**Kick-off: robot vacuum with lidar**

Owners of our self-emptying dock want a robot that vacuums and wet-wipes in one run and finds its way by lidar. We plan 200,000 a year. We make household appliances and mould our own plastics. Our largest press closes with 400 t. Final assembly is by hand, at most 20 minutes a robot. Factory cost should stay under 95 dollars, with battery and without dock.

**Use**
- Hard floors and short carpet, an hour a day for three years, among dust, hair and drips.
- 1.8 h a charge at 40 W average, from a 14.4 V pack as in our other products. Full again within 12 h.
- Drives at 0.25 m/s or more, with 1.5 kPa of suction or more.
- Holds at least 300 ml of dust and 180 ml of water.
- Sweeps corners and skirtings, reaching 30 mm beyond the body.
- Crosses 18 mm door sills and stops at stairs.
- Notices a touch anywhere on its front, glancing ones too.
- The owner empties, refills and cleans it without tools.

**Limits**
- Passes under furniture 105 mm off the floor. Body at most 370 mm across, soft sweeping parts not counted.
- At most 3.5 kg dry.
- Survives a person's brief push of 590 N down on its highest point.
- Laser class 1 to IEC 60825-1.

**The dock (fixed)**
- It feeds 24 V, 0.6 A to two contact faces of 23 × 4 mm at the robot's rear. They are centred 104 mm apart and 69 mm above the floor, each turned 18.5° from straight back.
- Its suction mouth meets a port 51 mm wide and 18 mm high on the centre line, with its sill 10.5 mm above the floor.
- It guides the robot in with a 38 kHz infrared beacon.

The designer's answer:

## What the dock, the sofa and the door sill fix

The dock puts port and contacts at the rear, so the dust bin belongs there. Water beside it also sits behind the wheels, which makes balance the main layout problem. The load cases are:

- 590 N on top
- a sill of 18 mm under a full robot
- a jammed roller
- the robot lifted by its bin

## Keeping the weight ahead of the axle

The wheels stand on the centre line (y 0) and the caster's roller 123 mm ahead.

| Choice | Taken | Rejected, and why |
|---|---|---|
| Bin | slides out rearward, dust and water side by side | lifts out upward: cuts a large hole in the top deck |
| Battery | across the front, y 64 to 103.5 | further forward: the caster's socket starts at y 107 |
| Balance | two steel weights at y 116 | none: the full robot tips back when the mop is off |
| Side brushes | rear corners | front corners, as far out: hubs 2.6 mm off the floor would meet a sill taken at an angle before the ramp does |
| Lidar | turret near the centre, beam at 83 mm | in the front wall: blind to the rear |

Each weight is 32 × 20 × 32 mm, about 130 g. I estimate the full robot's centre of mass at 8 mm ahead of the axle. The pair supplies 260 g × 116 mm / 3.3 kg = 9 mm of that.

Rear brushes throw edge dirt into the track of the next pass, not of this one.

## Wheels that drop, at a ride height that stays

Each wheel hangs on a trailing arm 56 mm long, which is also its gear case. The motor sits on the pivot, so its leads only twist. The arm drops 27°, or 25 mm.

The spring pulls about 15 N at a 32 mm lever, which gives about 8.5 N at the tyre. That is less than the wheel's load, so the arms rest on their upper stops, provided that the 5 to 6 N left over squeeze the mop cloth by its 1 mm. This is to be tested; a stiffer cloth would lift the robot. A spring stronger than that load would let the height vary with the water level.

| Axis | Needs | Motor and gears give |
|---|---|---|
| Wheel, 53.8:1 | 5 N of drag × 34 mm = 0.17 N m; on a sill 15 N × 30 mm = 0.45 N m | 0.29 N m rated, 0.98 peak, 85 rpm |
| Roller, 6.7:1 | 2 N of drag × 20 mm = 0.04 N m | 0.06 N m rated, 0.24 peak, 1,250 rpm |
| Side brush, 49:1 | 0.5 N × 60 mm = 0.03 N m | 0.04 N m rated, 160 rpm |
| Lidar, belt 4.9:1 | about 2 mN m, estimated | 2.1 mN m rated, 7.5 peak, 330 rpm |

The drags are allowances. The lidar's leaves 5%, so it must be measured; a higher one needs a stronger motor. In a jam the controller cuts the roller motor; whether the teeth bear 0.24 N m until then is to be worked out. The cost aim decides for brushed motors and moulded gears here. Wheel and roller drives share one pinion and one first gear, three of each per robot. Only the blower, at 22,000 rpm, is brushless.

## A roller that follows the floor, and air that follows the roller

A roller fixed to the chassis would lose the floor on uneven ground. Mine hangs in a deck that pivots 50 mm ahead of it and rides on two skids, 6° up and 2° down. At full lift the deck's throat rises 76 mm × sin 6° = 8 mm, so a three-fold silicone bellows joins it to the bin bay. A foam ring, squeezed 1 mm by the bin, seals the next joint. Air then passes mesh, sponge and pleated filter, and a duct leads it to the blower beside the bin.

## Sills, stairs and furniture

Across the front, the lowest points under the bumper are screw heads at 20.9 mm. A 45° ramp behind them leads down to 13 mm, and the caster fork and roller guard carry it lower.

The bumper slides 4 mm. Its nose peg runs in a straight slot and its side pegs in flared ones, so a glancing hit swings it instead of wedging it. Two vanes trip optical interrupters.

The front cliff sensors lead the caster's roller by 26 mm. Stopping from 0.3 m/s in that distance takes 0.3² / (2 × 0.026) = 1.7 m/s², before any reaction time.

A fixed guard covers the spinning lidar head. Its four posts have about 26 mm² each at the weakest section, so 590 N shared evenly gives 6 MPa. The guard stands on the ring wall of the lidar base, whose ribbed arms lead to four chassis bosses.

## Materials and processes at 200,000 a year

| Pieces | Material | Process, and what it asks |
|---|---|---|
| Chassis, bin, lids, deck, wheels, top cover | ABS | moulded; 0.6° to 1° of draft, walls mostly 2 to 2.5 mm |
| Upper shell, bumper, turret guard | PC-ABS, for knocks | moulded; slides for grilles and windows |
| Wheel arms | PA6-GF30, for stiffness | moulded, straight pull |
| Gears | acetal, with PA6 for some mates | moulded; wide, large wheels thinned to a web |
| Side-brush motor pinions | brass | turned and hobbed; bonded, as pressing would load the small motor's bushes |
| Tyres | TPE | moulded over the wheel |
| Bellows, flaps, fill plug | silicone | moulded, stripped off the core |
| Roller blades; scraper | natural rubber | moulded; extruded and sawn |
| Counterweights | steel | sintered |
| Contacts, bumper spring, turret disc | brass, stainless, aluminium | stamped |
| Seals, cloth, top panel | foam, fabric, PC | die cut |

The chassis fits our press in one piece: at most 835 cm² × 0.3 t/cm² = 250 t. The shell needs about 760 × 0.4 = 305 t.

I buy motors, blower, pump, battery, bearings, sensors and the laser ranging module. The module turns in our own moulded head, which should cost less than a complete bought lidar.

## Leads, assembly and service

The main board lies over the battery, with plugs along its edges. Leads to the rear run over the brush deck, past both sides of the lidar, then along both sides of the bin bay. The shell's harness hangs in clips and is plugged in through a window in the deck. Silicone hoses run from the tank's coupling to the pump and on to two drip nozzles.

Wheel arms, side drives, deck, lidar and bin are built aside. Wheel arms, side drives, deck, lidar and board then drop into the chassis from above, and the bin slides in from the rear. The shell is screwed from below, the bumper follows, and battery, brushes and mop come last.

The bin pulls out by its latch. Lifting the robot by it hangs up to 32 N on the latch's barb, whose strength still has to be calculated. The roller guard, mop plate and caster come off without tools. The battery sits behind four screws. Each side brush snaps onto a split peg at the end of its shaft and is pulled off by hand.

## Check against the brief

| Target | Verdict |
|---|---|
| Under 105 mm; body 370 mm | met: 95.1 mm high, 331 mm at its widest, measured over a contact |
| 3.5 kg dry | about 3.0 kg estimated; to be weighed |
| 1.8 h at 40 W | met when new, with 3.2 Ah cells: 14.4 V × 6.4 Ah / 40 W = 2.3 h when new, and 14.4 V × 6.4 Ah × 0.8 / 40 W = 1.84 h with a fifth of the capacity lost. Whether they lose no more in three years is to be tested; if they do, larger cells and a stronger charger are needed. Cells of 2.6 Ah would give 1.87 h when new and fall short once they had lost 4% |
| Recharge in 12 h | to be tested: 6.4 Ah / 0.6 A = 10.7 h leaves 1.3 h for the taper |
| 0.25 m/s | met: 0.30 |
| 1.5 kPa | blower rated 2 kPa; losses to be tested |
| Short carpet | missed while wiping: the wet cloth drags over it. The mop plate needs a lift, which isn't in the model yet; driving with the mop off is to be tested |
| 300 ml dust, 180 ml water | met: about 355 and 200 ml |
| Reach 30 mm beyond the body | met at the rear corners, 41 mm; missed along a straight wall, where the tips reach 160 mm from the centre line and the body 165. Longer tufts would narrow the mop; the missing 35 mm would leave little of it. Instead, the controller is to stop the robot at short steps along a wall and turn a rear corner to the skirting; the time this takes is to be tested. The brief's authors must say if that will do; until then the miss stays open |
| 18 mm sill | to be tested: the bumper clears it, but the underside, at 13 mm, and the mop must slide over it. A smooth tyre would need a friction of 1.9, so the lugs must hook the edge. Two staggered rows would bridge a straight one, so a single row of lugs runs right across the tyre |
| Stairs, glancing touches | to be tested; missed for touches on the turret |
| 590 N on top | missed by the guard's roof; its posts are to be tested: an off-centre push could put up to 590 N / 26 mm² = 23 MPa into one post, too much for lasting loads. The guard's 2 mm roof fares worse: even a push spread all over bends it to about 1.27 × 590 N / (π × 2² mm²) = 60 MPa, the disc's help left out. It must be made thicker. PC-ABS yields at about 50 MPa, and posts 4 mm wide would see 49 MPa, so they are 8 mm wide. They hide more from the lidar; whether it still finds its way is to be tested |
| Three years' use | to be tested: motor brushes, plastic gears and the cells' fade, and dust, hair and drips at the shafts, of which only the side brushes' have felt washers |
| No tools for the owner | met for bin, tank, roller, caster, mop and side brushes. Screwed brushes would need a screwdriver when hair winds under them, so their hubs snap over a barb 0.2 mm proud on the shaft; its grip is to be tested |
| Laser class 1 | met by the bought module's rating |
| Dock | met: contacts 104 mm apart at 69.3 mm, port 51 × 18 mm, infrared receivers fitted |
| 20 minutes | 81 screws × 5 s = 7 min; some 160 other pieces at that pace take 13 min more and leave none for leads and hoses, so machines must build some of the groups; the rest to be tested |
| 95 dollars | not costed, which must be done before release; served by brushed motors, shared gears and our own lidar head |

One more weak spot: the turret stands 17 mm above the bumper and has no touch switch, so furniture between those heights is struck unnoticed. The brief wants any touch on the front noticed, so this need is missed. The guard needs a sprung mount with a switch, and must still bear the 590 N. The mount's travel, springs and stops have to be worked out, and the openings round the guard, which leave it 0.15 mm, must be widened for that travel.

The model below has neither the mount nor the wider openings yet, nor the mop plate's lift, nor the guard's thicker roof. All four change moulds and hold up its release.

design.py (build123d, millimetres) builds the pieces and their assembly, and ends with product, the parts list, where each made piece names the folder of its shop programs. Its other words: bodies: what moves as one, the first standing still; joins: how the copies of a body hold; joints: a tree, each at 0 in the pose drawn; stops: copies that meet at the end of a range; couples: gears, screws, belts and cables; followers: pushed along until they touch; rolls: how it runs on the floor; springs: their two ends; cables: drawn only; order: each copy with the way it comes from, and how far; show: about six seconds of the product at work; along: threaded on before the wire is fixed; bends: pressed aside as the other moves; limbs: a latch, tab or flap that bends as part of its piece; yearly: how many are made in a year; spec: the ratings, loads, sizes and flows of such a product; drives: what moves each axis. Part 1 of 4:

FILE: design.py
"""Round robot vacuum with lidar. +y is forward, +x the robot's right; the bin is at the rear."""
from functools import cache
from math import acos, atan2, cos, degrees, dist, hypot, pi, radians, sin, sqrt, tan

from build123d import *


SIDES = (1, -1)  # right, left
DRAFT, SLIM = 1, 0.6  # mould draft: usual, and on tall walls
WALL = 2

# Skin
BODY_R, SHELL_WALL = 163, 2.5
UNDER_Z, FLOOR_Z, SEAM_Z = 13, 15.5, 18.5  # underside, top of the floor, seam of chassis and shell
CEILING_Z, DECK_Z, RIM_Z, TOP_Z = 71.5, 73.5, 75, 76
SHELL_END_Y, SHELL_FRONT_R = -10, 156.5
COVER_R, COVER_BEVEL_R = 147, 158
PANEL_W, PANEL_END_Y, PANEL_T = 91, -92, 0.5
TURRET_Y, TURRET_R, TURRET_Z, TURRET_SILL_Z, TURRET_EAVE_Z = 19, 35, 94.5, 77, 90
RING_OD, RING_ID, DISC_D, DISC_T = 83, 74, 67, 0.61
BUTTON_Y, BUTTON_L, BUTTON_W, BUTTON_X, BUTTON_TRAVEL, PINHOLE_Y = 111, 44, 15, 11, 1.3, 95
GRILLE_Y, GRILLE_H, GRILLE_Z = (-111.5, -41.5), 32, 45
SLOT_Y, LOUVRE_Y, SLOT_H, SLOT_PITCH, SLOTS = (-107, -47.5), (-110, -43), 2.4, 5, 6
BAY_X, BAY_TOP_Z = 112.5, 63.7  # the opening for the bin's face
REAR_WINDOW_ANGLE, CONTACT_ANGLE = 26, 18.5
CONTACT_L, CONTACT_W, CONTACT_T, CONTACT_BEND, CONTACT_TAIL, CONTACT_Z = 23, 4, 0.46, 0.5, 5, 69.3
CONTACT_NECK = 2.4  # its round ends run into narrow bends
PAD_R, PAD_T = 163.7, 3.6  # the raised pad that a contact wraps
BUMPER_R, BUMPER_Y, BUMPER_END_Y, BUMPER_LOW_Z, BUMPER_TOP_Z, BUMPER_IN_R = 165, 2, -3, 18.2, 78, 151
WINDOW_L, WINDOW_W, WINDOW_T, WALL_EYE_ANGLE, WALL_EYE_Z = 34, 10, 1, 8.5, 50
FRONT_EYE_Z = 63

# Thread-forming screws: size, pilot, clearance hole and boss
BIG, SMALL = (2.9, 2.3, 3.2, 6.2), (2.2, 1.7, 2.5, 4.6)
SPIGOT = 1  # how far a boss enters the part that it locates

# Chassis
RAMP_R, RAMP_TOP_Z, LIP_R, LIP_Z, LIP_TOP_Z, FRONT_WALL_R = 142.5, 21, 160, 25, 27.5, 148.5  # a sill of 20 passes under the bumper and meets the ramp
RAMP_TOP_R = RAMP_R + RAMP_TOP_Z - UNDER_Z
TOWER_Z = 45
TOWERS = [(s * x, y) for s in SIDES for x, y in ((34, 136), (100, 99), (152, -21), (86.6, -127))]
CLIFF_FRONT, CLIFF_SIDE = (24, 149.5), (113, 83)  # the front pair leads the caster's roller by 26
CLIFF_L, CLIFF_W, CLIFF_H, CLIFF_Z, CLIFF_TURN = 16, 9, 9, LIP_TOP_Z + 1, 9
CELLAR_X, CELLAR_Y, CELLAR_Z = 68, (64, 103.5), 54.5  # the battery's well
CELLAR_MID = sum(CELLAR_Y) / 2
BATTERY_L, BATTERY_H, BATTERY_Z, BATTERY_PAD_T, BATTERY_PAD_X = 133, 37.2, UNDER_Z + WALL + 0.8, 1.2, 57
PACK_PLUG, PACK_PITCH, PACK_POLES, PACK_KEY_X = (32, CELLAR_MID), 4, 5, (-64, -48)
WEIGHTS, WEIGHT_SIZE, WEIGHT_Z, WEIGHT_BORE, WEIGHT_SEAT_Z = [(s * 53, 116) for s in SIDES], (32, 20), (22, 54), 7, 28
HATCH_SCREWS = [(s * 75.5, y) for s in SIDES for y in (70, 97.5)]
BOARD_Z, BOARD_T = 59, 1.6
BOARD_OUTLINE = [(-92, 70), (92, 70), (92, 97), (48, 128), (-48, 128), (-92, 97)]
BOARD_SCREWS = [(s * x, y) for s in SIDES for x, y in ((75.5, 84), (33, 114))]
SHIELD_Z, KEY_H, KEY_TRAVEL = 69.3, 5, 1  # a button's stem stands 0.3 clear of its switch
SOCKET_Z = BOARD_Z + BOARD_T + 2.7
SOCKETS = {  # on the board's edge: x, y, the way that the mouth faces, family, poles. Plugs that fit each other have the same voltage
    "left brush": (-85, 70, -90, "PH", 2), "pump": (-74.5, 70, -90, "ZH", 2), "speaker": (-65, 70, -90, "PicoBlade", 2), "roller": (-53.5, 70, -90, "XH", 2),
    "lidar": (-23.5, 70, -90, "PH", 5), "lidar motor": (13.5, 70, -90, "ZH", 2), "blower": (49, 70, -90, "XH", 4), "shell": (64.5, 70, -90, "PH", 6),
    "right brush": (84, 70, -90, "PH", 2), "left wheel": (-92, 87.5, 180, "PH", 7), "right wheel": (92, 87.5, 0, "PH", 7),
    "left cliffs": (-55.5, 122.7, 125, "PH", 4), "left bump": (-66.5, 115, 125, "PH", 3), "right cliffs": (55.5, 122.7, 55, "PH", 4), "right bump": (66.5, 115, 55, "PH", 3),
    "wall": (76.7, 107.8, 55, "PH", 3)}
PLUG_WINDOW = (52, 78, 42, 68)  # in the shell's deck, over the socket of its own harness
LEAD_Z, LEAD_X, LEAD_CROSS_Y, LEAD_LANE_X = 70, 27.5, -42, 63.5  # that harness hangs in clips under the deck
CLIP_L, CLIP_W, CLIP_Z = 7, 6, 68.3
SPEAKER, PUMP, PUMP_EAR, PUMP_EAR_Z = (-133, -56), (-97, -56), -14.5, 30
NOZZLES, TEE_BARB_X, SPIGOT_X, SPIGOT_Z, SPIGOT_BORE, VALVE_BORE = [(s * 48, -31.5) for s in SIDES], 2.6, -64, 24, 5, 8
SPIGOT_L, VALVE_SEAT, VALVE_LIFT, POPPET_T, NOZZLE_BORE = 9, 7.6, 1.5, 1, 0.3
COVER_HOOKS, COVER_CATCH_Z = [(s * x, y) for s in SIDES for x, y in ((117, 58), (92, -18), (92, -114))], 63.5
HOOK_T, HOOK_W, HOOK_LEAN, BARB = 1.2, 8, 0.15, 0.6
ROOF_T, ROOF_TABS = 2.5, (-104, -44.5)  # over the bin

# Bumper's mechanism
BUMPER_TRAVEL, BUMPER_SWAY, STRIP_T, STRIP_ANGLE = 4, 2, 2, 59
STRIP_Z, STRIP_BOSS_Z, RELIEF_DRAFT = LIP_Z - 0.3, 32.5, 15
STRIP_SCREWS = [(s * 160.6 * sin(radians(a)), BUMPER_Y + 160.6 * cos(radians(a))) for s in SIDES for a in (22, 42, 56)]
VANE_X, VANE_Y, PEG_Y, PEG_D, NOSE_PEG_Y = 81, 134, 132.4, 4.5, 155.6
BUMP_EYES, BUMP_EYE_Z = [(s * VANE_X, 117.5) for s in SIDES], LIP_TOP_Z + 3
WALL_EYE_FOOT, BUMP_EYE_PEG, WALL_EYE_PEG = (149, 38, 34), (0, 6.5), (2, -11)  # the bumper's sway ends short of the wall sensor
LEAF_T, LEAF_W, LEAF_BEND, LEAF_ROOT, LEAF_ARM, LEAF_ANGLE, LEAF_FREE = 0.3, 10, 2.4, 8, 31.3, 3, 4
LEAF_Y, LEAF_SEAT_Z, LEAF_SCREW_Y, LEAF_FOOT, LEAF_RISE = 158.1, LIP_TOP_Z + 8, 153.6, 6.8, 3.5
LEAF_Z = LEAF_SEAT_Z + LEAF_RISE + LEAF_W / 2

# Gears as module, teeth and profile shift
PINION, FIRST_WHEEL, FIRST_PINION = (0.5, 12, 0.3), (0.5, 44, -0.3), (0.6, 12, 0.3)
SECOND_WHEEL, SECOND_PINION, AXLE_WHEEL = (0.6, 52, -0.3), (0.8, 13, 0.3), (0.8, 44, -0.3)
IDLER, ROLLER_WHEEL = (0.6, 34, -0.3), (0.6, 22, 0.3)
BACKLASH, PIN_D, PINION_H, BRUSH_PINION_BORE = 0.15, 2, 3.5, 2.03
CASE_FLOOR, CASE_H = 2, 13.5  # of the wheel and roller gear cases
MESH_1, MESH_2, MESH_3, MESH_4, MESH_5 = (a[0] * (a[1] + b[1]) / 2 for a, b in (
    (PINION, FIRST_WHEEL), (FIRST_PINION, SECOND_WHEEL), (SECOND_PINION, AXLE_WHEEL), (FIRST_PINION, IDLER), (IDLER, ROLLER_WHEEL)))

# Wheel modules
WHEEL_R, RIM_R, TYRE_W, TYRE_LUGS = 34, 29, 16, 20
ARM_L, ARM_X, ARM_DROP = MESH_1 + MESH_2 + MESH_3, 124.5, 27  # pivot to axle; the case's inner face; degrees
ARM_NOSE_R, ARM_TAIL_R, TYRE_MID, SADDLE_D = 15.75, 21, -9, 30.85
ARM_SCREWS = [(8.4, 8.4), (8.4, -8.4), (-ARM_L - 22, 0)]
LUG_H, LUG_W, SPRING_X, SPRING_POST_Y, SPRING_D = 32, 7, 136, -30, 7
SPRING_HOOK_Y = SPRING_POST_Y - 2.5  # the spring's rear hook, behind its post; the front one lies in the lug's hole
WELL_OUT = [(103, -38.2), (144.6, -38.2), (144.6, 68.4), (141.5, 74.6), (103, 74.6)]
WELL_IN = [(105.4, -36), (142.4, -36), (142.4, 67), (140.3, 72.4), (105.4, 72.4)]
HOUSING_SCREWS, HOUSING_ROOF_Z = [(98, -31), (149.5, 6), (98, 78)], 58
FINGER_T, FINGER_H = 3, 29.5  # on the arm; it stands upright at full drop, and has then pressed the drop switch in by 2
DROP_SWITCH, DROP_SWITCH_Z, DROP_REACH, DROP_TRAVEL = (129.6, 42.5), 62, 14, 2.5
MOTOR_365 = dict(d=27.7, length=32.6, boss=10, shaft=7, shaft_d=2.3, holes=8, thread=2.5)
MOTOR_385 = dict(MOTOR_365, length=38)
MOTOR_140 = dict(d=21, length=25, boss=8, shaft=5.2, shaft_d=2, holes=6.5, thread=2)
MOTOR_310 = dict(d=24.4, length=18.4, boss=6.2, shaft=13, shaft_d=2, holes=8.5, thread=2)

# Caster
CASTER_Y, CASTER_TRAIL, CASTER_R, CASTER_W, CASTER_BORE, CASTER_NOSE = 129, 6, 10, 12, 2.96, 6
STEM_D, STEM_HEAD_D, STEM_HEAD_H, STEM_Z, STEM_L, STEM_GROOVE = 4, 7, 1.4, 22.2, 19, (3.2, 16, 16.6)
GRIP_RING_D, GRIP_RING_WIRE = 4.6, 0.45

# Brush deck and roller
ROLLER_X, ROLLER_Y, ROLLER_R, ROLLER_L, TUBE_D, SLEEVE_D = 2.5, 5, 19, 160, 18, 21
BRISTLE_R, BLADE_R, ROLLER_POSE = ROLLER_R + 1, ROLLER_R + 0.5, 45  # both are bent by the floor
CHAMBER_X, CHAMBER_R, DECK_LOW_Z = (-80.5, 85.5), 20.5, 6
DECK_PIVOT_Y, DECK_PIVOT_Z, DECK_ARM_X, DECK_ARM_Z, DECK_LIFT, DECK_DROOP = 55, 25, 62, 20, 6, 2
DECK_OPENING_Y = (-24.5, 33)
DECK_CAP_SCREWS = [(s * 73, DECK_PIVOT_Y) for s in SIDES]
THROAT_X, THROAT_H, THROAT_Z, THROAT_Y, THROAT_WALL, THROAT_BEAD = 21, 7, 31, -21.5, 1.6, 0.6  # half width, half height, middle, mouth
SEAT_Y, BAY_WALL, INLET_SEAL_T = -37.5, 2.8, 4  # the bay's front wall carries the bellows and the seal
FOLDS, FOLD_DEPTH, FOLD_WALL, BELLOWS_NECK = 3, 3.5, 1.2, 1.5
GUARD_HOOKS, GUARD_CATCH_Z, GUARD_REAR_CATCH_Z, GUARD_REAR_BARB, GUARD_HALF, GUARD_MOUTH = (-45, 49), 16, 16.15, 0.8, 26, 16
GUARD_RAMP, GUARD_RAMP_Z, RAMP_RECESS_Y, RAMP_RECESS_Z, SKID_R = 30, UNDER_Z + 0.5, 48.2, 16.8, 57
DRIVE_X, DRIVE_MOTOR, DRIVE_FIRST_ANGLE = -85, (-19, 31.5), -35  # in the gear case: x runs rearward, y up
DRIVE_EARS, DRIVE_SCREWS = [(13.5, -5), (-16.6, 0)], [(-28, 39.3), (-13.8, 10.6)]

# Side brushes
BRUSH_X, BRUSH_Y, BRUSH_R, BRUSH_HUB_R, BRUSH_ARMS = 100, -104, 60, 12, 3
BRUSH_POSE = {1: -31, -1: -130}
SIDE_CASE_R, SIDE_AXIS, SIDE_LID_Z, SIDE_EAR_Z, SIDE_BUSH_Z = 13.9, 70, 26.9, 24.5, 10.2
SIDE_EARS = [(-17.6, 0), (29.8, 0)]

# Lidar
LIDAR_Z, LIDAR_TOP_Z, LIDAR_BEARING_Z, TABLE_Z, HOOD_R, HOOD_Z, BEAM_Z = 51, 54, 60.5, 71.5, 29, 87, 83
LIDAR_MOTOR, BELT_Z, BELT_T, TABLE_PULLEY_R, MOTOR_PULLEY_R = (44, 25), 64.5, 1.5, 27.5, 5
LIDAR_FEET = [(s * x, y) for s in SIDES for x, y in ((34.5, -50), (18, 37))]
GUARD_LEGS = [(39.5 * cos(radians(a)), 39.5 * sin(radians(a))) for a in (90, 210, 330)]
HOOD_SCREWS, CORE_SCREWS = [(0, -23), (-22.5, 5), (22.5, 5)], [(-12, -10), (12, -10)]
EYES_X, INDEX_TEETH, GUARD_LOW_Z, INDEX_LEAD_X = 11, 15, 68, -32.7

# Blower
BLOWER, BLOWER_R, BLOWER_Z, BLOWER_TOP_Z, BLOWER_INLET, BLOWER_EAR_T = (112, -67), 28, 31.5, 51.5, 24, 4
BLOWER_SCREWS, DUCT_X, DUCT_Z, GASKET_T = [(86, -44.5), (143.5, -59)], 78.6, 52.3, 1.2
OUTLET_Y, OUTLET_Z, DUCT_SEAL_T = (-90, -52), (53.8, 60.2), 2.4
MUFFLER_ANGLE, MUFFLER_T = -14.5, 4

# Bin
BIN_X, BIN_FRONT_Y, BIN_LOW_Z, BIN_RIM_Z, BIN_TOP_Z, BIN_IN_R = 77, -40, 16, 60.2, 63.2, 160.2
BIN_LINES, BIN_TRAVEL, BIN_OVERTRAVEL = (48, 55), 135, 1
PORT_X, PORT_Z, PORT_SEAT_Y, FLAP_PEG_X, FLAP_PEG_Z = 25.5, (10.5, 28.5), -146, 15, 24.5
LATCH_X, LATCH_Z, LATCH_FACE_Y, LATCH_TRAVEL, LATCH_SPRING_Y = 16, (43.5, 62), -161, 3.5, -154
LATCH_BACK_Y, KEEPER_Y = PORT_SEAT_Y - 0.4, -152.2  # the inlet's seal holds the barb against the keeper
LATCH_BARB_Z, LATCH_RAMP, LATCH_GUIDE_Y, LATCH_FOOT_Z, LATCH_LIP = 65.5, 25, -157, 34.5, 3
CATCH_X, CATCH_Y, CATCH_W, CATCH_Z, CATCH_SWING, BIN_STEP_Y = 71, -122, 12, 48, 6, -112  # the lid's catch, in a step of the right wall
INLET_PEG_X, INLET_PEG_Z, INLET_FLAP_T, INLET_HINGE_Z, INLET_SWING = 12, 47.5, 0.6, 39.5, 75
LID_Y, LID_Z, LID_LUGS, LID_LEAF_W, LID_FINGER, LID_BORE = -37, 57.2, (-14, 62), 20, (6, 2.8), 1.98
LID_UNDER_Z, LID_SEAL_T, LAND, INNER_WALL = 61.2, 1.6, 1.5, 3.4  # the seal lies on a land of the rim
FILL, FILTER_X, FILTER_Y, FILTER_Z, FILTER_PAD, FILTER_CATCH_Z = (-52, -75), (4, 74.4), (-94, -48), 39.5, 1.6, 49

# Mop
MOP_X, MOP_Y, MOP_Z, MOP_NOSE = 88, (-122, -27.5), 4, 4
MOP_CLOTH_T = MOP_Z + 1  # the floor squeezes it, with the 5 to 6 N of the weight that the wheels' springs leave
MOP_HOOK_X, MOP_REAR_HOOK, MOP_REAR_CATCH_Z, MOP_REAR_BARB = 76, (28, -110), 14, 0.5


# ---------------------------------------------------------------- sketches and features

def polar(r, angle, at=(0, 0)):
    return at[0] + r * cos(radians(angle)), at[1] + r * sin(radians(angle))


def bearing_of(a, b):
    return degrees(atan2(b[1] - a[1], b[0] - a[0]))


def lean(height, draft=SLIM):
    """How far a drafted face moves in over that height."""
    return abs(height) * tan(radians(draft))


def skin_r(z):
    """Radius of the rear wall at that height."""
    return BODY_R - (z - SEAM_Z) * tan(radians(SLIM))


def bumper_r(z):
    return BUMPER_R - lean(z - BUMPER_LOW_Z)


def rect(x0, x1, y0, y1, r=0):
    with BuildSketch() as s:
        with Locations(((x0 + x1) / 2, (y0 + y1) / 2)):
            RectangleRounded(abs(x1 - x0), abs(y1 - y0), r) if r else Rectangle(abs(x1 - x0), abs(y1 - y0))
    return s.sketch


def rects(w, h, points=((0, 0),), r=0):
    with BuildSketch() as s:
        with Locations(*points):
            RectangleRounded(w, h, r) if r else Rectangle(w, h)
    return s.sketch


def discs(d, points=((0, 0),)):
    with BuildSketch() as s:
        with Locations(*points):
            Circle(d / 2)
    return s.sketch


def rings(outer, inner, points=((0, 0),)):
    return discs(outer, points) - discs(inner, points)


def slot(length, width, at=(0, 0), angle=0):
    with BuildSketch() as s:
        with Locations(at):
            SlotOverall(length, width, rotation=angle)
    return s.sketch


def flats(across, sides, angle=0):
    with BuildSketch() as s:
        RegularPolygon(across / 2, sides, major_radius=False, rotation=angle)
    return s.sketch


def outline(points, r=0):
    with BuildSketch() as s:
        Polygon(*points, align=None)
        if r:
            fillet(s.vertices(), r)
    return s.sketch


def sector(r0, r1, a0, a1):
    with BuildSketch() as s:
        with BuildLine():
            for r in (r0, r1):
                CenterArc((0, 0), r, a0, a1 - a0)
            for a in (a0, a1):
                Line(polar(r0, a), polar(r1, a))
        make_face()
    return s.sketch


def hull(circles, grow=0):
    """A taut band round circles (x, y, r), listed anticlockwise."""
    circles = [(x, y, r + grow) for x, y, r in circles]
    pairs = list(zip(circles, circles[1:] + circles[:1]))
    normals = [bearing_of(a, b) - degrees(acos((a[2] - b[2]) / dist(a[:2], b[:2]))) for a, b in pairs]
    with BuildSketch() as s:
        with BuildLine():
            for k, (a, b) in enumerate(pairs):
                Line(polar(a[2], normals[k], a), polar(b[2], normals[k], b))
                CenterArc(a[:2], a[2], normals[k - 1], (normals[k] - normals[k - 1]) % 360)
        make_face()
    return s.sketch


def around(sketch, count, start=0):
    return Sketch([face.rotate(Axis.Z, start + 360 * k / count) for k in range(count) for face in sketch.faces()])


def both_sides(sketch):
    return Sketch([*sketch.faces(), *sketch.mirror(Plane.YZ).faces()])


def teeth(module, count, shift):
    """Involute spur teeth of 20 degrees; one tooth points along +x."""
    pitch, pressure = module * count / 2, radians(20)
    base, tip, root = pitch * cos(pressure), pitch + module * (1 + shift), pitch - module * (1.25 - shift)
    roll = lambda a: tan(a) - a
    half = lambda r: degrees((pi / 2 + 2 * shift * tan(pressure) - BACKLASH / 2) / count + roll(pressure) - roll(acos(min(base / r, 1))))
    flank, edges = (root, (root + tip) / 2, tip), []
    for k in range(count):
        a, step = 360 * k / count, 360 / count
        rise, fall = ([polar(r, a + way * half(r)) for r in flank] for way in (-1, 1))
        edges += [Edge.make_three_point_arc(*rise), Edge.make_line(rise[2], fall[2]), Edge.make_three_point_arc(*fall[::-1]),
                  Edge.make_line(fall[0], polar(root, a + step - half(root)))]
    return Sketch([Face(Wire(edges))])


def meshed(angle, gear, mate, toward):
    """The angle at which mate stands in mesh with gear; toward leads from gear to mate."""
    return toward + 180 + 180 / mate[1] - (angle - toward) * gear[1] / mate[1]


def prism(sketch, z0, z1, draft=DRAFT, on=Plane.XY):
    """The sketch drawn from z0 to z1, narrowing by the draft."""
    start, way, out = on.offset(z0), on.z_dir * (z1 - z0), []
    for face in sketch.faces():
        solid = Solid.extrude(start * face, way)
        sides = [f for f in solid.faces() if abs(f.normal_at().dot(on.z_dir)) < 0.5]
        out.append(solid.draft(sides, Plane(start.origin, z_dir=way), draft) if draft else solid)
    return Part(out)


def spun(profile, at=(0, 0), start=0, arc=360):
    """The profile (r, z) revolved about an upright axis."""
    return Solid.revolve(Face(Wire.make_polygon([(r, 0, z) for r, z in profile])), arc, Axis.Z).rotate(Axis.Z, start).translate((*at, 0))


def draw(sketch, z0, z1, draft=DRAFT, on=Plane.XY):
    add(prism(sketch, z0, z1, draft, on))


def sink(sketch, z0, z1, draft=DRAFT, on=Plane.XY):
    add(prism(sketch, z0, z1, draft, on), mode=Mode.SUBTRACT)


def bore(d, points, z0, z1, on=Plane.XY):
    sink(discs(d, points), z0, z1, 0, on)


def lead_in(d, points, mouth, way, size=0.3):
    """A chamfer at the mouth of a bore that runs from there the given way."""
    sink(discs(d + 2 * size, points), mouth, mouth + way * (size + 0.05), 45)


def boss_seats(screw, points, face, way, depth=SPIGOT):
    """Flared sockets that centre a part on the tips of its bosses."""
    sink(discs(screw[3] + 0.2 + 2 * lean(depth, 12), points), face, face + way * depth, 12)


def pegs(points, root, seat):
    """Posts whose peg clocks a sensor about its screw."""
    draw(discs(4.2, points), root, seat, SLIM)
    draw(discs(2, points), seat, seat + 1.8, 5)


def bosses(screw, points, root, tip, depth=9, back=None):
    """Screw bosses from root to tip; tall ones are cored from the face at back."""
    way = 1 if tip > root else -1
    draw(discs(screw[3] + 2 * lean(tip - root), points), root, tip, SLIM)
    pilots(screw, points, tip, tip - way * depth)
    if back is not None:
        sink(discs(screw[3] - 2.4 + lean(tip - root), points), back, tip - way * (depth + 1.5), SLIM)


def pilots(screw, points, mouth, floor):
    sink(discs(screw[1] + 0.08, points), mouth, floor, SLIM)


def ribs(*runs, width=WALL):
    """Ribs on the chassis floor, on both sides: from, to, top."""
    for a, b, top in runs:
        draw(both_sides(Pos(*a) * Rot(0, 0, bearing_of(a, b)) * rect(0, dist(a, b), -width / 2, width / 2)), FLOOR_Z, top, SLIM)


def hooks(root, catch, places, barb=BARB, nose=2.6, square=False):
    """Snap hooks: the back lies on x = -HOOK_T, the barb stands out along +x. It bears on a ramp of 45 degrees, so that a pull of 8 to 14 N a hook frees it;
    a square one holds until it is bent aside."""
    way = 1 if catch > root else -1
    land, tip = catch + 0.42 * nose * way, catch + nose * way
    section = outline([(-HOOK_T - 0.35, root), (-HOOK_LEAN, root), (0, catch), (barb, catch if square else catch + barb * way), (barb - 0.02, land), (-0.3, tip), (-HOOK_T, tip)])
    hook = prism(section, -HOOK_W, HOOK_W, 0, Plane.XZ) & prism(rects(10, HOOK_W), root, tip, SLIM)
    add([place * hook for place in places])


def hook_windows(under, root, places):
    """The core reaches each barb through a window at the hook's root."""
    window = prism(rect(-HOOK_LEAN - lean(root - under, DRAFT), 2, -HOOK_W / 2 - 0.3, HOOK_W / 2 + 0.3), under, root)
    add([place * window for place in places], mode=Mode.SUBTRACT)


def facing(angle, z, centre=(0, 0)):
    """An upright plane through the centre whose normal points outward at that angle."""
    return Plane((*centre, z), x_dir=(*polar(1, angle + 90), 0), z_dir=(*polar(1, angle), 0))


def flipped(points, side):
    return [(side * x, y) for x, y in points][::side]


# ---------------------------------------------------------------- places that several pieces share

ARM = {s: Plane((s * ARM_X, ARM_L, WHEEL_R), x_dir=(0, s, 0), z_dir=(s, 0, 0)).location for s in SIDES}
DRIVE = Plane((DRIVE_X, ROLLER_Y, ROLLER_R), x_dir=(0, -1, 0), z_dir=(-1, 0, 0))
DRIVE_FIRST = polar(MESH_1, DRIVE_FIRST_ANGLE, DRIVE_MOTOR)
SPAN = hypot(*DRIVE_FIRST)
DRIVE_IDLER = polar(MESH_5, bearing_of((0, 0), DRIVE_FIRST) - degrees(acos((MESH_5 ** 2 + SPAN ** 2 - MESH_4 ** 2) / (2 * MESH_5 * SPAN))))
SIDE_ANGLE = {1: SIDE_AXIS, -1: 180 - SIDE_AXIS}
SIDE = {s: Location((s * BRUSH_X, BRUSH_Y, 0), (0, 0, SIDE_ANGLE[s])) for s in SIDES}
SIDE_FIRST, SIDE_SECOND = polar(MESH_1, -30), polar(MESH_1, 30)
SIDE_SCREWS = [polar(x, SIDE_ANGLE[s], (s * BRUSH_X, BRUSH_Y)) for s in SIDES for x, _ in SIDE_EARS]
LIDAR = Location((0, TURRET_Y, 0))
LIDAR_SCREWS = [(x, y + TURRET_Y) for x, y in LIDAR_FEET]
BUMPER_EYES = [(facing(WALL_EYE_ANGLE, WALL_EYE_Z, (0, BUMPER_Y)), 90), (facing(90, FRONT_EYE_Z, (0, BUMPER_Y)), 0)]
CONTACT_PADS = [facing(s * CONTACT_ANGLE - 90, CONTACT_Z) for s in SIDES]
COVER_HOOK_PLACES = [Location((x, y, 0), (0, 0, 0 if x > 0 else 180)) for x, y in COVER_HOOKS]
GUARD_HOOK_PLACES = [Location((x, ROLLER_Y + s * (CHAMBER_R + WALL + 1.3), 0), (0, 0, -90 * s)) for s in SIDES for x in GUARD_HOOKS]
CLIFF_PLACES = [Location((s * x, y, 0), (0, 0, -s * turn)) for s in SIDES for (x, y), turn in ((CLIFF_FRONT, CLIFF_TURN), (CLIFF_SIDE, 0))]
CLIFF_HOOK_PLACES = [place * Location((s * (CLIFF_L / 2 + 0.05), 0, 0), (0, 0, 90 + 90 * s)) for place in CLIFF_PLACES for s in SIDES]
CLIP_PLACES = [Location((x, y, 0), (0, 0, turn)) * Pos(-CLIP_L / 2, 0, 0) for x, y, turn in (
    *[(s * LEAD_X, y, 90 - 90 * s) for s in SIDES for y in (-120, -62)], (0, LEAD_CROSS_Y, 90), (LEAD_LANE_X, -15, 0), (LEAD_LANE_X, 25, 0))]
FILTER_MID, OUTLET_MID = (sum(FILTER_X) / 2, sum(FILTER_Y) / 2), (sum(OUTLET_Y) / 2, sum(OUTLET_Z) / 2)
FILTER_HOOK_PLACES = [Location((FILTER_MID[0], y + s * FILTER_PAD, 0), (0, 0, -90 * s)) for y, s in zip(FILTER_Y, (-1, 1))]
BAY_Y = BIN_FRONT_Y + BIN_OVERTRAVEL - lean(BIN_RIM_Z - FLOOR_Z)  # the bin's stop
BELLOWS_Y = SEAT_Y + lean(THROAT_Z - FLOOR_Z)
SPIGOT_Y, VALVE_Y = SEAT_Y + 0.06, BIN_FRONT_Y - lean(BIN_RIM_Z - SPIGOT_Z)
INLET_FLAP_Y = BIN_FRONT_Y - WALL - lean(BIN_RIM_Z - THROAT_Z)
MOP_REAR_PLACES = [Location((s * MOP_REAR_HOOK[0], MOP_REAR_HOOK[1], 0), (0, 0, 90 - 90 * s)) for s in SIDES]
MOP_HOOK_PLACES = [Location((s * MOP_HOOK_X, NOZZLES[0][1] - 0.5, 0), (0, 0, 90 - 90 * s)) for s in SIDES]
LID_SWING = degrees(acos((BIN_FRONT_Y - LID_Y - 0.1) / hypot(*LID_FINGER)) - atan2(LID_FINGER[1], LID_FINGER[0]))


# ---------------------------------------------------------------- chassis and skin

def front_half():
    return prism(rect(-200, 200, SHELL_END_Y, 200), 0, 100, 0)


def ramp_line():
    return [(RAMP_R, UNDER_Z), (RAMP_TOP_R, RAMP_TOP_Z), (RAMP_TOP_R + 0.1, LIP_Z)]


def under_ramp():
    """The room under the front ramp and lip."""
    return spun([*ramp_line(), (170, LIP_Z), (170, UNDER_Z)]) & front_half()


def round_throat(grow=0):
    return slot(2 * (THROAT_X + grow), 2 * (THROAT_H + grow))


def along_throat(grow, y0, y1, draft=0):
    return prism(Pos(0, THROAT_Z) * round_throat(grow), -y0, -y1, draft, Plane.XZ)


def bay_plan(grow=0):
    """Its mouth is flared; the bin stops on the front corners, between which the wall stands off for the seal and the water coupling."""
    x, corner = BIN_X + grow, BIN_X - 6.5 + grow
    right = [(x + 12, -160), (x, -130), (x, BAY_Y + grow), (corner, BAY_Y + grow), (corner, SEAT_Y + grow)]
    return outline(right + flipped(right, -1))


def seat_holes(rear):
    """Through the bay's front wall, for the bellows' neck and the water spigot."""
    return [along_throat(BELLOWS_NECK, SEAT_Y + BAY_WALL, rear), prism(discs(SPIGOT_BORE, [(SPIGOT_X, SPIGOT_Z)]), -SEAT_Y - BAY_WALL, -rear, 0, Plane.XZ)]


def ramp_recess(rear):
    """The tip of the roller guard's ramp lies in it, above the underside."""
    return prism(rect(DRIVE_X - 1, CHAMBER_X[1] + 10, rear, RAMP_RECESS_Y), UNDER_Z, RAMP_RECESS_Z)


def make_chassis():
    ramp_in, (rear, front) = RAMP_R - 1, DECK_OPENING_Y
    droop = radians(DECK_DROOP)
    rest_z = DECK_PIVOT_Z - (DECK_PIVOT_Z - DECK_ARM_Z) / cos(droop) - (DECK_PIVOT_Y - front) * tan(droop)  # the deck's arms hang on it when the robot is lifted
    with BuildPart() as p:
        # Floor: a chamfered rim at the rear, a ramp and a lip under the bumper
        add(spun([(0, UNDER_Z), (BODY_R - 2, UNDER_Z), (BODY_R, FLOOR_Z), (BODY_R - 0.04, SEAM_Z), (BODY_R - SHELL_WALL, SEAM_Z),
                  (BODY_R - SHELL_WALL - 0.1, FLOOR_Z), (0, FLOOR_Z)]) - front_half())
        add(spun([(0, UNDER_Z), *ramp_line(), (LIP_R, LIP_Z), (LIP_R - 0.05, LIP_TOP_Z), (FRONT_WALL_R - 0.2, LIP_TOP_Z),
                  (FRONT_WALL_R - 0.3, FLOOR_Z + FRONT_WALL_R - 0.3 - ramp_in), (ramp_in, FLOOR_Z), (0, FLOOR_Z)]) & front_half())
        draw(both_sides(rect(ramp_in, LIP_R - 0.5, SHELL_END_Y - WALL, SHELL_END_Y)), FLOOR_Z, LIP_TOP_Z)
        sink(rect(-BAY_X - 0.5, BAY_X + 0.5, -170, -100) - discs(2 * BIN_IN_R - 1.4), UNDER_Z, SEAM_Z, 0)
        for a0, a1 in ((39, 52), (62, 76.3), (85.6, 94.4), (103.7, 118), (128, 141)):
            draw(sector(FRONT_WALL_R, FRONT_WALL_R + 2.4, a0, a1), LIP_TOP_Z, 59, SLIM)
        inner = BODY_R - SHELL_WALL  # a lip at each side centres the shell
        draw(both_sides(sector(inner - 1.9, inner + 0.5, -33, -5)), FLOOR_Z, SEAM_Z)
        draw(both_sides(sector(inner - 1.8, inner - 0.1, -32.9, -5.1)), SEAM_Z, SEAM_Z + 2.5, 5)

        # Bin bay with ramped runners and notches for the port and duct. The duct's seal holds the bin against two ramped pads on the left wall
        pad = lean(BIN_RIM_Z - FLOOR_Z) - BIN_X - 0.1
        draw((bay_plan(BAY_WALL) - bay_plan()) & discs(2 * BIN_IN_R - 2), FLOOR_Z, CEILING_Z, SLIM)
        draw(both_sides(rect(56, 64, -135, BAY_Y - 2)), FLOOR_Z, BIN_LOW_Z, 75)
        for y in (-56, -112):
            draw(outline([(-BIN_X - 1, y - 12), (pad, y - 4), (pad, y + 4), (-BIN_X - 1, y + 12)]), FLOOR_Z, 50, SLIM)
        sink(rect(-BIN_X + 2, BIN_X - 2, BAY_Y - 2, BAY_Y + 6), CEILING_Z, 50)
        sink(rect(BIN_X - 2, BIN_X + 5, OUTLET_Y[0] - 4, OUTLET_Y[1] + 4), CEILING_Z, OUTLET_Z[0] - 3.8)
        sink(rects(2 * (BIN_X + BAY_WALL + 1), 5.4, [(0, y) for y in ROOF_TABS]), CEILING_Z, BAY_TOP_Z)
        sink(rect(-PORT_X - 2.6, PORT_X + 2.6, -170, -126.5, 1), UNDER_Z, FLOOR_Z, 0)
        add(seat_holes(SEAT_Y), mode=Mode.SUBTRACT)

        # Battery well with its hatch recess, caster socket and wheel wells
        y0, y1 = CELLAR_Y
        draw(rect(-83.5, 83.5, y0 - 5, y1 + 5, 5), FLOOR_Z, FLOOR_Z + WALL)
        draw(rect(-CELLAR_X - 3, CELLAR_X + 3, y0 - 2.4, y1 + 2, 4), FLOOR_Z, CELLAR_Z + WALL, SLIM)
        draw(discs(43.8, [(0, CASTER_Y)]), FLOOR_Z, 30.5)
        draw(discs(9, [(0, CASTER_Y)]), 30.5, STEM_Z + STEM_GROOVE[1] - 0.2)
        draw(both_sides(outline(WELL_OUT)), FLOOR_Z, WHEEL_R, SLIM)
        draw(rect(-103.5, 103.5, front, front + WALL) + both_sides(rect(THROAT_X + 8, 103.5, rear - WALL, rear)), FLOOR_Z, rest_z)
        draw(rect(DRIVE_X - 3, CHAMBER_X[1] + 12, front + 1, RAMP_RECESS_Y + WALL), FLOOR_Z, RAMP_RECESS_Z + WALL)
        add([place * prism(rects(CLIFF_L + 5, CLIFF_W + 4.4, r=1.5), FLOOR_Z, CLIFF_Z) for place in CLIFF_PLACES])
        add([place * prism(rects(CLIFF_L - 4, 1.7, [(0, s * (CLIFF_W / 2 + 1)) for s in SIDES]), CLIFF_Z, CLIFF_Z + 7) for place in CLIFF_PLACES])
        draw(discs(11.6, TOWERS), FLOOR_Z, TOWER_Z + 2, SLIM)
        draw(both_sides(rect(DECK_ARM_X + 2, DECK_ARM_X + 5.5, DECK_PIVOT_Y - 5.5, y0 - 1)), FLOOR_Z, DECK_PIVOT_Z + 2.7)
        draw(rings(27, 23, [SPEAKER]), FLOOR_Z, FLOOR_Z + 7)
        draw(rings(21, 17.1, [PUMP]), FLOOR_Z, FLOOR_Z + 7)
        draw(discs(8, NOZZLES), FLOOR_Z, FLOOR_Z + 2)

        # Ribs, which also tie the bosses and towers to the walls
        draw(rect(-DECK_ARM_X + 4, DECK_ARM_X - 4, front, front + 2.4) + both_sides(rect(DECK_ARM_X + 4, 104, front, front + 2.4)), FLOOR_Z, WHEEL_R - 2, SLIM)
        ribs(*[((x, 34), (x, y0 - 1), 30) for x in (18, 36, 54)], ((79, 34), (79, y0 - 4), 30), ((33.5, y1 + 1), (33.5, 134), 42), ((CELLAR_X + 1, 99), (98, 99), 40),
             ((CELLAR_X + 1, 84), (100, 84), 29), ((BIN_X + 1, -42.5), (154, -42.5), 21), ((BIN_X + 1, -70.5), (143, -70.5), 21))
        ribs(((CELLAR_X + 1, 84), (75, 84), CELLAR_Z), ((18, 56), (18, y0 - 1), LIDAR_Z - 3), ((34.5, -31), (34.5, SEAT_Y + 1), LIDAR_Z - 3), ((BIN_X + 1, -127), (83, -127), TOWER_Z),
             ((143.5, -21), (148, -21), WHEEL_R), ((98, -31), (104.5, -31), WHEEL_R), ((143.5, 6), (149, 6), WHEEL_R),
             ((103, 102), (106.6, 105.5), TOWER_Z), ((35.8, 140), (37.8, 144.6), TOWER_Z), ((32.6, 139), (33.6, 145), CLIFF_Z), width=4.6)
        x, y = WEIGHTS[0]  # each counterweight stands on two ribs, and a third clocks it
        fence = x + WEIGHT_SIZE[0] / 2 + 1.1
        ribs(*[((x + s * 11, y1 + 1), (x + s * 11, y + 8), WEIGHT_Z[0]) for s in SIDES], ((fence, y1 + 1), (fence, y + 6), WEIGHT_Z[0] + 6))

        # Bosses
        bosses(BIG, [(s * x, y) for s in SIDES for x, y in HOUSING_SCREWS if x < RAMP_R], FLOOR_Z, WHEEL_R + SPIGOT, back=UNDER_Z)
        bosses(BIG, [(s * x, y) for s in SIDES for x, y in HOUSING_SCREWS if x > RAMP_R], RAMP_TOP_Z, WHEEL_R + SPIGOT, 8.5)
        bosses(BIG, BOARD_SCREWS, FLOOR_Z, BOARD_Z, back=UNDER_Z)
        bosses(BIG, LIDAR_SCREWS, FLOOR_Z, LIDAR_Z + SPIGOT, back=UNDER_Z)
        bosses(BIG, BLOWER_SCREWS, FLOOR_Z, BLOWER_TOP_Z - BLOWER_EAR_T + SPIGOT, back=UNDER_Z)
        bosses(BIG, WEIGHTS, FLOOR_Z, WEIGHT_Z[0] + SPIGOT, 8.6)
        bosses(BIG, SIDE_SCREWS, FLOOR_Z, SIDE_EAR_Z, 10)
        bosses(BIG, DECK_CAP_SCREWS, FLOOR_Z, DECK_PIVOT_Z + 2.7, 12)
        bosses(SMALL, [(PUMP[0] + PUMP_EAR, PUMP[1])], FLOOR_Z, PUMP_EAR_Z, 6.5, UNDER_Z)
        bosses(SMALL, BUMP_EYES, FLOOR_Z, BUMP_EYE_Z, 8)
        bosses(SMALL, [WALL_EYE_FOOT[:2]], LIP_TOP_Z, WALL_EYE_FOOT[2], 7)
        pegs([(x + BUMP_EYE_PEG[0], y + BUMP_EYE_PEG[1]) for x, y in BUMP_EYES], FLOOR_Z, BUMP_EYE_Z)
        pegs([(WALL_EYE_FOOT[0] + WALL_EYE_PEG[0], WALL_EYE_FOOT[1] + WALL_EYE_PEG[1])], LIP_TOP_Z, WALL_EYE_FOOT[2])
        draw(rect(-2.2, 2.2, FRONT_WALL_R + 1, LEAF_SCREW_Y), LIP_TOP_Z, LEAF_SEAT_Z, SLIM)
        bosses(SMALL, [(0, LEAF_SCREW_Y)], LIP_TOP_Z, LEAF_SEAT_Z, 8)
        draw(discs(BIG[3] + 0.3, HATCH_SCREWS), FLOOR_Z, 25.5)
        pilots(BIG, HATCH_SCREWS, UNDER_Z + WALL, 24)

        # Hollows and openings
        add(under_ramp(), mode=Mode.SUBTRACT)
        sink(rect(-81, 81, y0 - 2.6, y1 + 2.6, 3), UNDER_Z, UNDER_Z + WALL)
        sink(rect(-CELLAR_X, CELLAR_X, y0, y1, 2), UNDER_Z + WALL, CELLAR_Z, SLIM)
        draw(both_sides(rects(2.6, 2.4, [(BATTERY_L / 2 + 1.5, CELLAR_MID + s * 9) for s in SIDES])), CELLAR_Z, BATTERY_Z + 4, SLIM)  # ribs centre the pack, and a key takes it one way only
        draw(rect(*PACK_KEY_X, CELLAR_MID - 1, CELLAR_MID + 1), CELLAR_Z, CELLAR_Z - 6.5)
        sink(rects(PACK_POLES * PACK_PITCH + 2.8, 7.8, [PACK_PLUG]), CELLAR_Z, CELLAR_Z + WALL, 0)
        sink(discs(40.4, [(0, CASTER_Y)]), UNDER_Z, 28.5)
        draw(discs(9, [(0, CASTER_Y)]), 28.5, 27.5)
        bore(STEM_D + 0.2, [(0, CASTER_Y)], 27, 40)
        lead_in(STEM_D + 0.2, [(0, CASTER_Y)], 27.5, 1, 0.4)
        lead_in(STEM_D + 0.2, [(0, CASTER_Y)], STEM_Z + STEM_GROOVE[1] - 0.2, -1)
        sink(both_sides(outline(WELL_IN)), WHEEL_R, UNDER_Z, SLIM)
        for s in SIDES:
            sink(slot(16, 5.4, (DECK_PIVOT_Y, DECK_PIVOT_Z + 5.5), 90), s * DECK_ARM_X, s * (DECK_ARM_X + 6), 0, Plane.YZ)
            bore(SADDLE_D, [(0, 0)], -23, -17, Plane(ARM[s]))
            bore(8.3, [(0, 0)], 17, 21, Plane(ARM[s]))
        sink(rect(-102, 102, rear, front), UNDER_Z, FLOOR_Z, 0)
        add(ramp_recess(front - 2), mode=Mode.SUBTRACT)
        add([place * prism(rects(CLIFF_L - 1.6, CLIFF_W - 1.6), UNDER_Z, CLIFF_Z) for place in CLIFF_PLACES], mode=Mode.SUBTRACT)
        hooks(CLIFF_Z, CLIFF_Z + CLIFF_H, CLIFF_HOOK_PLACES, square=True)
        hook_windows(UNDER_Z, CLIFF_Z, CLIFF_HOOK_PLACES)
        boss_seats(BIG, TOWERS, TOWER_Z + 2, -1, 2)
        sink(discs(7.6, TOWERS), UNDER_Z, TOWER_Z - WALL, SLIM)
        sink(both_sides(sector(145.9, FRONT_WALL_R + 0.2, 75.2, 77)), UNDER_Z, LIP_Z)  # cores the wall ahead of the front towers
        bore(BIG[2], TOWERS, TOWER_Z - WALL, TOWER_Z)
        bore(11.4, [(s * BRUSH_X, BRUSH_Y) for s in SIDES], UNDER_Z, FLOOR_Z)
        bore(2.5, [SPEAKER] + [polar(6, a, SPEAKER) for a in range(0, 360, 60)], UNDER_Z, FLOOR_Z)
        bore(4, NOZZLES, UNDER_Z, FLOOR_Z + 2)
        add([place * prism(rect(-HOOK_T - 1.2, 0.1, -4.3, 4.3), UNDER_Z, FLOOR_Z, 0) for place in MOP_HOOK_PLACES + MOP_REAR_PLACES], mode=Mode.SUBTRACT)
        add([place * prism(rect(-HOOK_T - 1.2, 1.6, -4.3, 4.3), FLOOR_Z, MOP_REAR_CATCH_Z, 0) for place in MOP_REAR_PLACES], mode=Mode.SUBTRACT)
        for x, y in STRIP_SCREWS:
            sink(rect(x - BUMPER_SWAY - 3.2, x + BUMPER_SWAY + 3.2, y - BUMPER_TRAVEL - 3.2, y + 30, 3), LIP_Z, LIP_TOP_Z, 0)
        sink(both_sides(rect(VANE_X - BUMPER_SWAY - 1.6, VANE_X + BUMPER_SWAY + 1.6, VANE_Y - BUMPER_TRAVEL - 0.6, 150)), LIP_Z, LIP_TOP_Z, 0)
    return p.part


def weight_plan():
    return rects(*WEIGHT_SIZE, r=3)


def make_counterweight():
    """The pair balances the tank and dust room behind the axle: with both full and the mop off, the centre of mass stays 8 ahead of it."""
    with BuildPart() as p:
        draw(weight_plan(), *WEIGHT_Z, 0)
        boss_seats(BIG, [(0, 0)], WEIGHT_Z[0], 1)
        bore(WEIGHT_BORE, [(0, 0)], WEIGHT_SEAT_Z, WEIGHT_Z[1])
        bore(BIG[2], [(0, 0)], *WEIGHT_Z)
    return p.part


def shell_front(inset=0):
    """Plan of the top deck under the bumper, with an ear at each of the bumper's pegs."""
    return (discs(2 * (SHELL_FRONT_R - inset)) + both_sides(sector(150, 159.5 - inset, 54.5, 62.5)) + sector(150, 159.5 - inset, 85, 95)) & rect(-170, 170, SHELL_END_Y - 3, 170)


def shell_rear(inset=0):
    return prism(rect(-180, 180, -180, SHELL_END_Y - inset), SEAM_Z, 80, SLIM)


def grille_room(side):
    return prism(rect(*GRILLE_Y, GRILLE_Z - GRILLE_H / 2, GRILLE_Z + GRILLE_H / 2, 5.5), side * 110, side * 200, 0, Plane.YZ)


def grille_slots(side, ends=SLOT_Y):
    places = [(sum(ends) / 2, GRILLE_Z + (k - (SLOTS - 1) / 2) * SLOT_PITCH) for k in range(SLOTS)]
    return prism(rects(ends[1] - ends[0], SLOT_H + 0.4, places, 0.9), side * 160, side * 114, SLIM, Plane.YZ)


def cable_clip():
    """An L under the deck; the cavity reaches its foot through a window."""
    low = CLIP_Z - 1.4
    section = outline([(-1.9, CEILING_Z), (-1.8, low), (CLIP_L, low), (CLIP_L, CLIP_Z), (0.05, CLIP_Z), (0, CEILING_Z)])
    return prism(section, -CLIP_W, CLIP_W, 0, Plane.XZ) & prism(rects(30, CLIP_W), CEILING_Z, low, SLIM)


def peg_slot():
    """A V, so that the bumper can yaw about its nose peg under a slanting hit, and is centred as it comes back."""
    r, back = PEG_D / 2 + 0.25, PEG_Y - BUMPER_TRAVEL + 0.25
    return hull([(VANE_X, PEG_Y - 0.25, r), (VANE_X - BUMPER_SWAY, back, r), (VANE_X + BUMPER_SWAY, back, r)])

def make_upper_shell():
    inner = lambda z: skin_r(z) - SHELL_WALL
    with BuildPart() as p:
        # Rear wall with its chamfered rim, and the top deck
        add(spun([(inner(SEAM_Z), SEAM_Z), (BODY_R, SEAM_Z), (skin_r(72), 72), (BODY_R - 2, RIM_Z), (BODY_R - 3.6, RIM_Z), (BODY_R - 3.8, DECK_Z),
                  (0, DECK_Z), (0, CEILING_Z), (inner(CEILING_Z), CEILING_Z)]) & shell_rear())
        draw(shell_front(), CEILING_Z, DECK_Z)
        sink(rect(-BAY_X - 0.5, BAY_X + 0.5, -180, -100), SEAM_Z, BAY_TOP_Z, SLIM)
        sink(sector(155, 170, -90 - REAR_WINDOW_ANGLE, -90 + REAR_WINDOW_ANGLE), BAY_TOP_Z, CEILING_Z)

        # Grilles: a sunk field, whose slots run out as shallow grooves
        below_skin = lambda depth: spun([(0, 20), (skin_r(20) - depth, 20), (skin_r(70) - depth, 70), (0, 70)])
        for s in SIDES:
            add(grille_room(s) - below_skin(0.7), mode=Mode.SUBTRACT)
            add(grille_slots(s, LOUVRE_Y) - below_skin(1.4), mode=Mode.SUBTRACT)
            add(grille_slots(s), mode=Mode.SUBTRACT)

        # Front skirt, ribs over the bin, the latch's keeper, collars for the cover's clips, button well
        draw(sector(145.5, 147.5, 32, 148), CEILING_Z, 66.5)
        draw(both_sides(rect(39, 40.6, -140, -46) + rect(68, 69.6, -132, -46) + rect(12, 13.6, -146, -46)), CEILING_Z, BAY_TOP_Z + ROOF_T)
        draw(rect(-12, 12, KEEPER_Y - 2.4, KEEPER_Y) + both_sides(rect(3.5, 5.3, -160.2, KEEPER_Y - 1)), CEILING_Z, BAY_TOP_Z)  # the barb slides on its two ribs
        add([place * prism(rect(-4.4, 2, -6.2, 6.2, 1), CEILING_Z, COVER_CATCH_Z) for place in COVER_HOOK_PLACES])
        add([place * prism(rect(-2.6, 0.15, -4.4, 4.4), DECK_Z, COVER_CATCH_Z, SLIM) for place in COVER_HOOK_PLACES], mode=Mode.SUBTRACT)
        draw(slot(BUTTON_L + 8, BUTTON_W + 8, (0, BUTTON_Y)), CEILING_Z, 68)
        sink(slot(BUTTON_L + 3.6, BUTTON_W + 3.6, (0, BUTTON_Y)), DECK_Z, DECK_Z - 1.2 - BUTTON_TRAVEL)
        sink(slot(BUTTON_L, BUTTON_W, (0, BUTTON_Y)), DECK_Z, 69.5)
        bore(3.8, [(s * BUTTON_X, BUTTON_Y) for s in SIDES], 68, 69.5)
        bosses(BIG, TOWERS, CEILING_Z, TOWER_Z, back=DECK_Z)

        # Clips for the harness, and the window through which it is plugged in
        add([place * cable_clip() for place in CLIP_PLACES])
        add([place * prism(rect(0, CLIP_L + 0.4, -CLIP_W / 2 - 0.3, CLIP_W / 2 + 0.3), CEILING_Z, DECK_Z, 0) for place in CLIP_PLACES], mode=Mode.SUBTRACT)
        sink(rect(*PLUG_WINDOW, 4), CEILING_Z, DECK_Z, 0)

        # Turret opening, pinhole, and slots that guide and stop the bumper
        bore(RING_ID + 0.6, [(0, TURRET_Y)], CEILING_Z, DECK_Z)
        bore(2.5, [(0, PINHOLE_Y)], CEILING_Z, DECK_Z)
        sink(both_sides(peg_slot()) + slot(4 * BUMPER_TRAVEL + PEG_D, PEG_D + 0.5, (0, NOSE_PEG_Y + BUMPER_TRAVEL - 0.6), 90), CEILING_Z, DECK_Z, 0)
    return p.part


def make_bay_roof():
    """The dust wall over the bin. Its tabs lie in the bay's walls, and the shell's ribs hold it down."""
    with BuildPart() as p:
        plan = (rect(-BIN_X - 0.2, BIN_X + 0.2, -146, BIN_FRONT_Y - 1, 1) & discs(2 * BIN_IN_R - 4)) + rects(2 * BIN_X + 4.4, 4.8, [(0, y) for y in ROOF_TABS])
        draw(plan, BAY_TOP_Z, BAY_TOP_Z + ROOF_T)
    return p.part


def panel_outline(grow=0):
    return slot(TURRET_Y - PANEL_END_Y + PANEL_W + 2 * grow, PANEL_W + 2 * grow, (0, (TURRET_Y + PANEL_END_Y) / 2), 90)


def make_top_cover():
    with BuildPart() as p:
        add(spun([(0, DECK_Z), (COVER_BEVEL_R, DECK_Z), (COVER_BEVEL_R - 0.02, DECK_Z + 1.1), (COVER_R + 1, TOP_Z - 0.6), (COVER_R - 0.8, TOP_Z), (0, TOP_Z)]))
        sink(rect(-170, 170, SHELL_END_Y + 2, 170) - discs(2 * COVER_R + 0.4), DECK_Z, TOP_Z, 0)
        sink(panel_outline(0.3), TOP_Z, TOP_Z - PANEL_T)
        bore(RING_ID + 3.1, [(0, TURRET_Y)], DECK_Z, TOP_Z)
        sink(slot(BUTTON_L + 7, BUTTON_W + 7, (0, BUTTON_Y)), TOP_Z, TOP_Z - 0.8, 55)
        sink(slot(BUTTON_L + 0.5, BUTTON_W + 0.5, (0, BUTTON_Y)), DECK_Z, TOP_Z, 0)
        bore(1.5, [(0, PINHOLE_Y)], DECK_Z, TOP_Z)
        hooks(DECK_Z, COVER_CATCH_Z, COVER_HOOK_PLACES)
    return p.part


def make_top_panel():
    with BuildPart() as p:
        extrude(panel_outline(), PANEL_T)
        bore(RING_OD + 0.4, [(0, TURRET_Y)], 0, PANEL_T)
    return p.part


def make_gold_ring():
    inner, outer = RING_ID / 2, RING_OD / 2
    with BuildPart() as p:
        add(spun([(inner, -1.9), (inner + 1.5, -1.9), (inner + 1.5, 0), (outer, 0), (outer - 0.02, 0.9), (inner + 0.4, 1.5), (inner, 1.2)]))
    return p.part


def make_button():
    half = rect(0.15, 40, -20, 20)
    with BuildPart() as p:
        draw(slot(BUTTON_L + 3, BUTTON_W + 3) & half, DECK_Z - 1.2, DECK_Z)
        draw(slot(BUTTON_L, BUTTON_W) & half, DECK_Z, TOP_Z)
        chamfer(p.faces().sort_by(Axis.Z)[-1].edges(), 0.3)
        sink(slot(BUTTON_L - 3, BUTTON_W - 3) & rect(1.6, 40, -20, 20), DECK_Z - 1.2, TOP_Z - 1.5)
        draw(discs(3.5, [(BUTTON_X, 0)]), TOP_Z - 1.5, BOARD_Z + BOARD_T + KEY_H + BUTTON_TRAVEL - KEY_TRAVEL, SLIM)
    return p.part


def make_rear_window():
    outer = skin_r(CEILING_Z) + 0.05
    with BuildPart() as p:
        draw(sector(outer - 2.1, outer, -89.9 - REAR_WINDOW_ANGLE, -90.1 + REAR_WINDOW_ANGLE), CEILING_Z, BAY_TOP_Z)
        for a0, a1 in ((2.6, 8), (-8, -2.6), (24, 25.5), (-25.5, -24)):
            draw(sector(outer - 6, outer - 1, a0 - 90, a1 - 90), CEILING_Z, CEILING_Z - 1.5)  # gluing flange
        for s in SIDES:
            turn = Rot(0, 0, s * CONTACT_ANGLE)
            add(turn * prism(rect(-CONTACT_L / 2 - 2, CONTACT_L / 2 + 2, -PAD_R, PAD_T - PAD_R, 0.8), CEILING_Z, BAY_TOP_Z + 1.8, SLIM))
            add(turn * prism(both_sides(rect(CONTACT_L / 2 - CONTACT_T - CONTACT_BEND, CONTACT_L / 2 + 0.1, -170, -155)), CEILING_Z, CONTACT_Z - CONTACT_NECK / 2),
                mode=Mode.SUBTRACT)
    return p.part


def contact_face():
    """Seen from behind: a bar with round ends, which meet the neck where the bends begin."""
    flat = CONTACT_L / 2 - CONTACT_T - CONTACT_BEND
    return slot(2 * (flat - sqrt(CONTACT_W ** 2 - CONTACT_NECK ** 2) / 2) + CONTACT_W, CONTACT_W) + rects(CONTACT_L + 1, CONTACT_NECK)


def make_contact():
    """A strip whose tails are bent round the pad; its face lies on z = 0, underside down, and the tails are above."""
    depth, outer = PAD_T + 2 * CONTACT_T, CONTACT_BEND + CONTACT_T
    with BuildPart() as p:
        draw(rect(-CONTACT_L / 2, CONTACT_L / 2, 0, depth, outer), -CONTACT_W / 2, CONTACT_W / 2, 0, Plane.XZ)
        sink(rect(CONTACT_T - CONTACT_L / 2, CONTACT_L / 2 - CONTACT_T, CONTACT_T, depth - CONTACT_T, CONTACT_BEND), -3, 3, 0, Plane.XZ)
        sink(rect(CONTACT_TAIL - CONTACT_L / 2, CONTACT_L / 2 - CONTACT_TAIL, 1, 6), -3, 3, 0, Plane.XZ)
        add(prism(contact_face(), 0, CONTACT_T, 0) + prism(rects(CONTACT_L + 1, CONTACT_NECK), 0, depth, 0), mode=Mode.INTERSECT)
    return p.part


def window_opening(plane, angle):
    face = bumper_r(plane.origin.Z)
    return prism(slot(WINDOW_L + 1, WINDOW_W + 1, angle=angle), face + 0.7, face - 4, 10, plane)


def sill_relief():
    """Across the front, the bumper's edge and its strip lie above a sill."""
    return prism(Pos(0, BUMPER_Y) * sector(155, 300, 89 - STRIP_ANGLE, 91 + STRIP_ANGLE), BUMPER_LOW_Z, STRIP_Z, RELIEF_DRAFT)
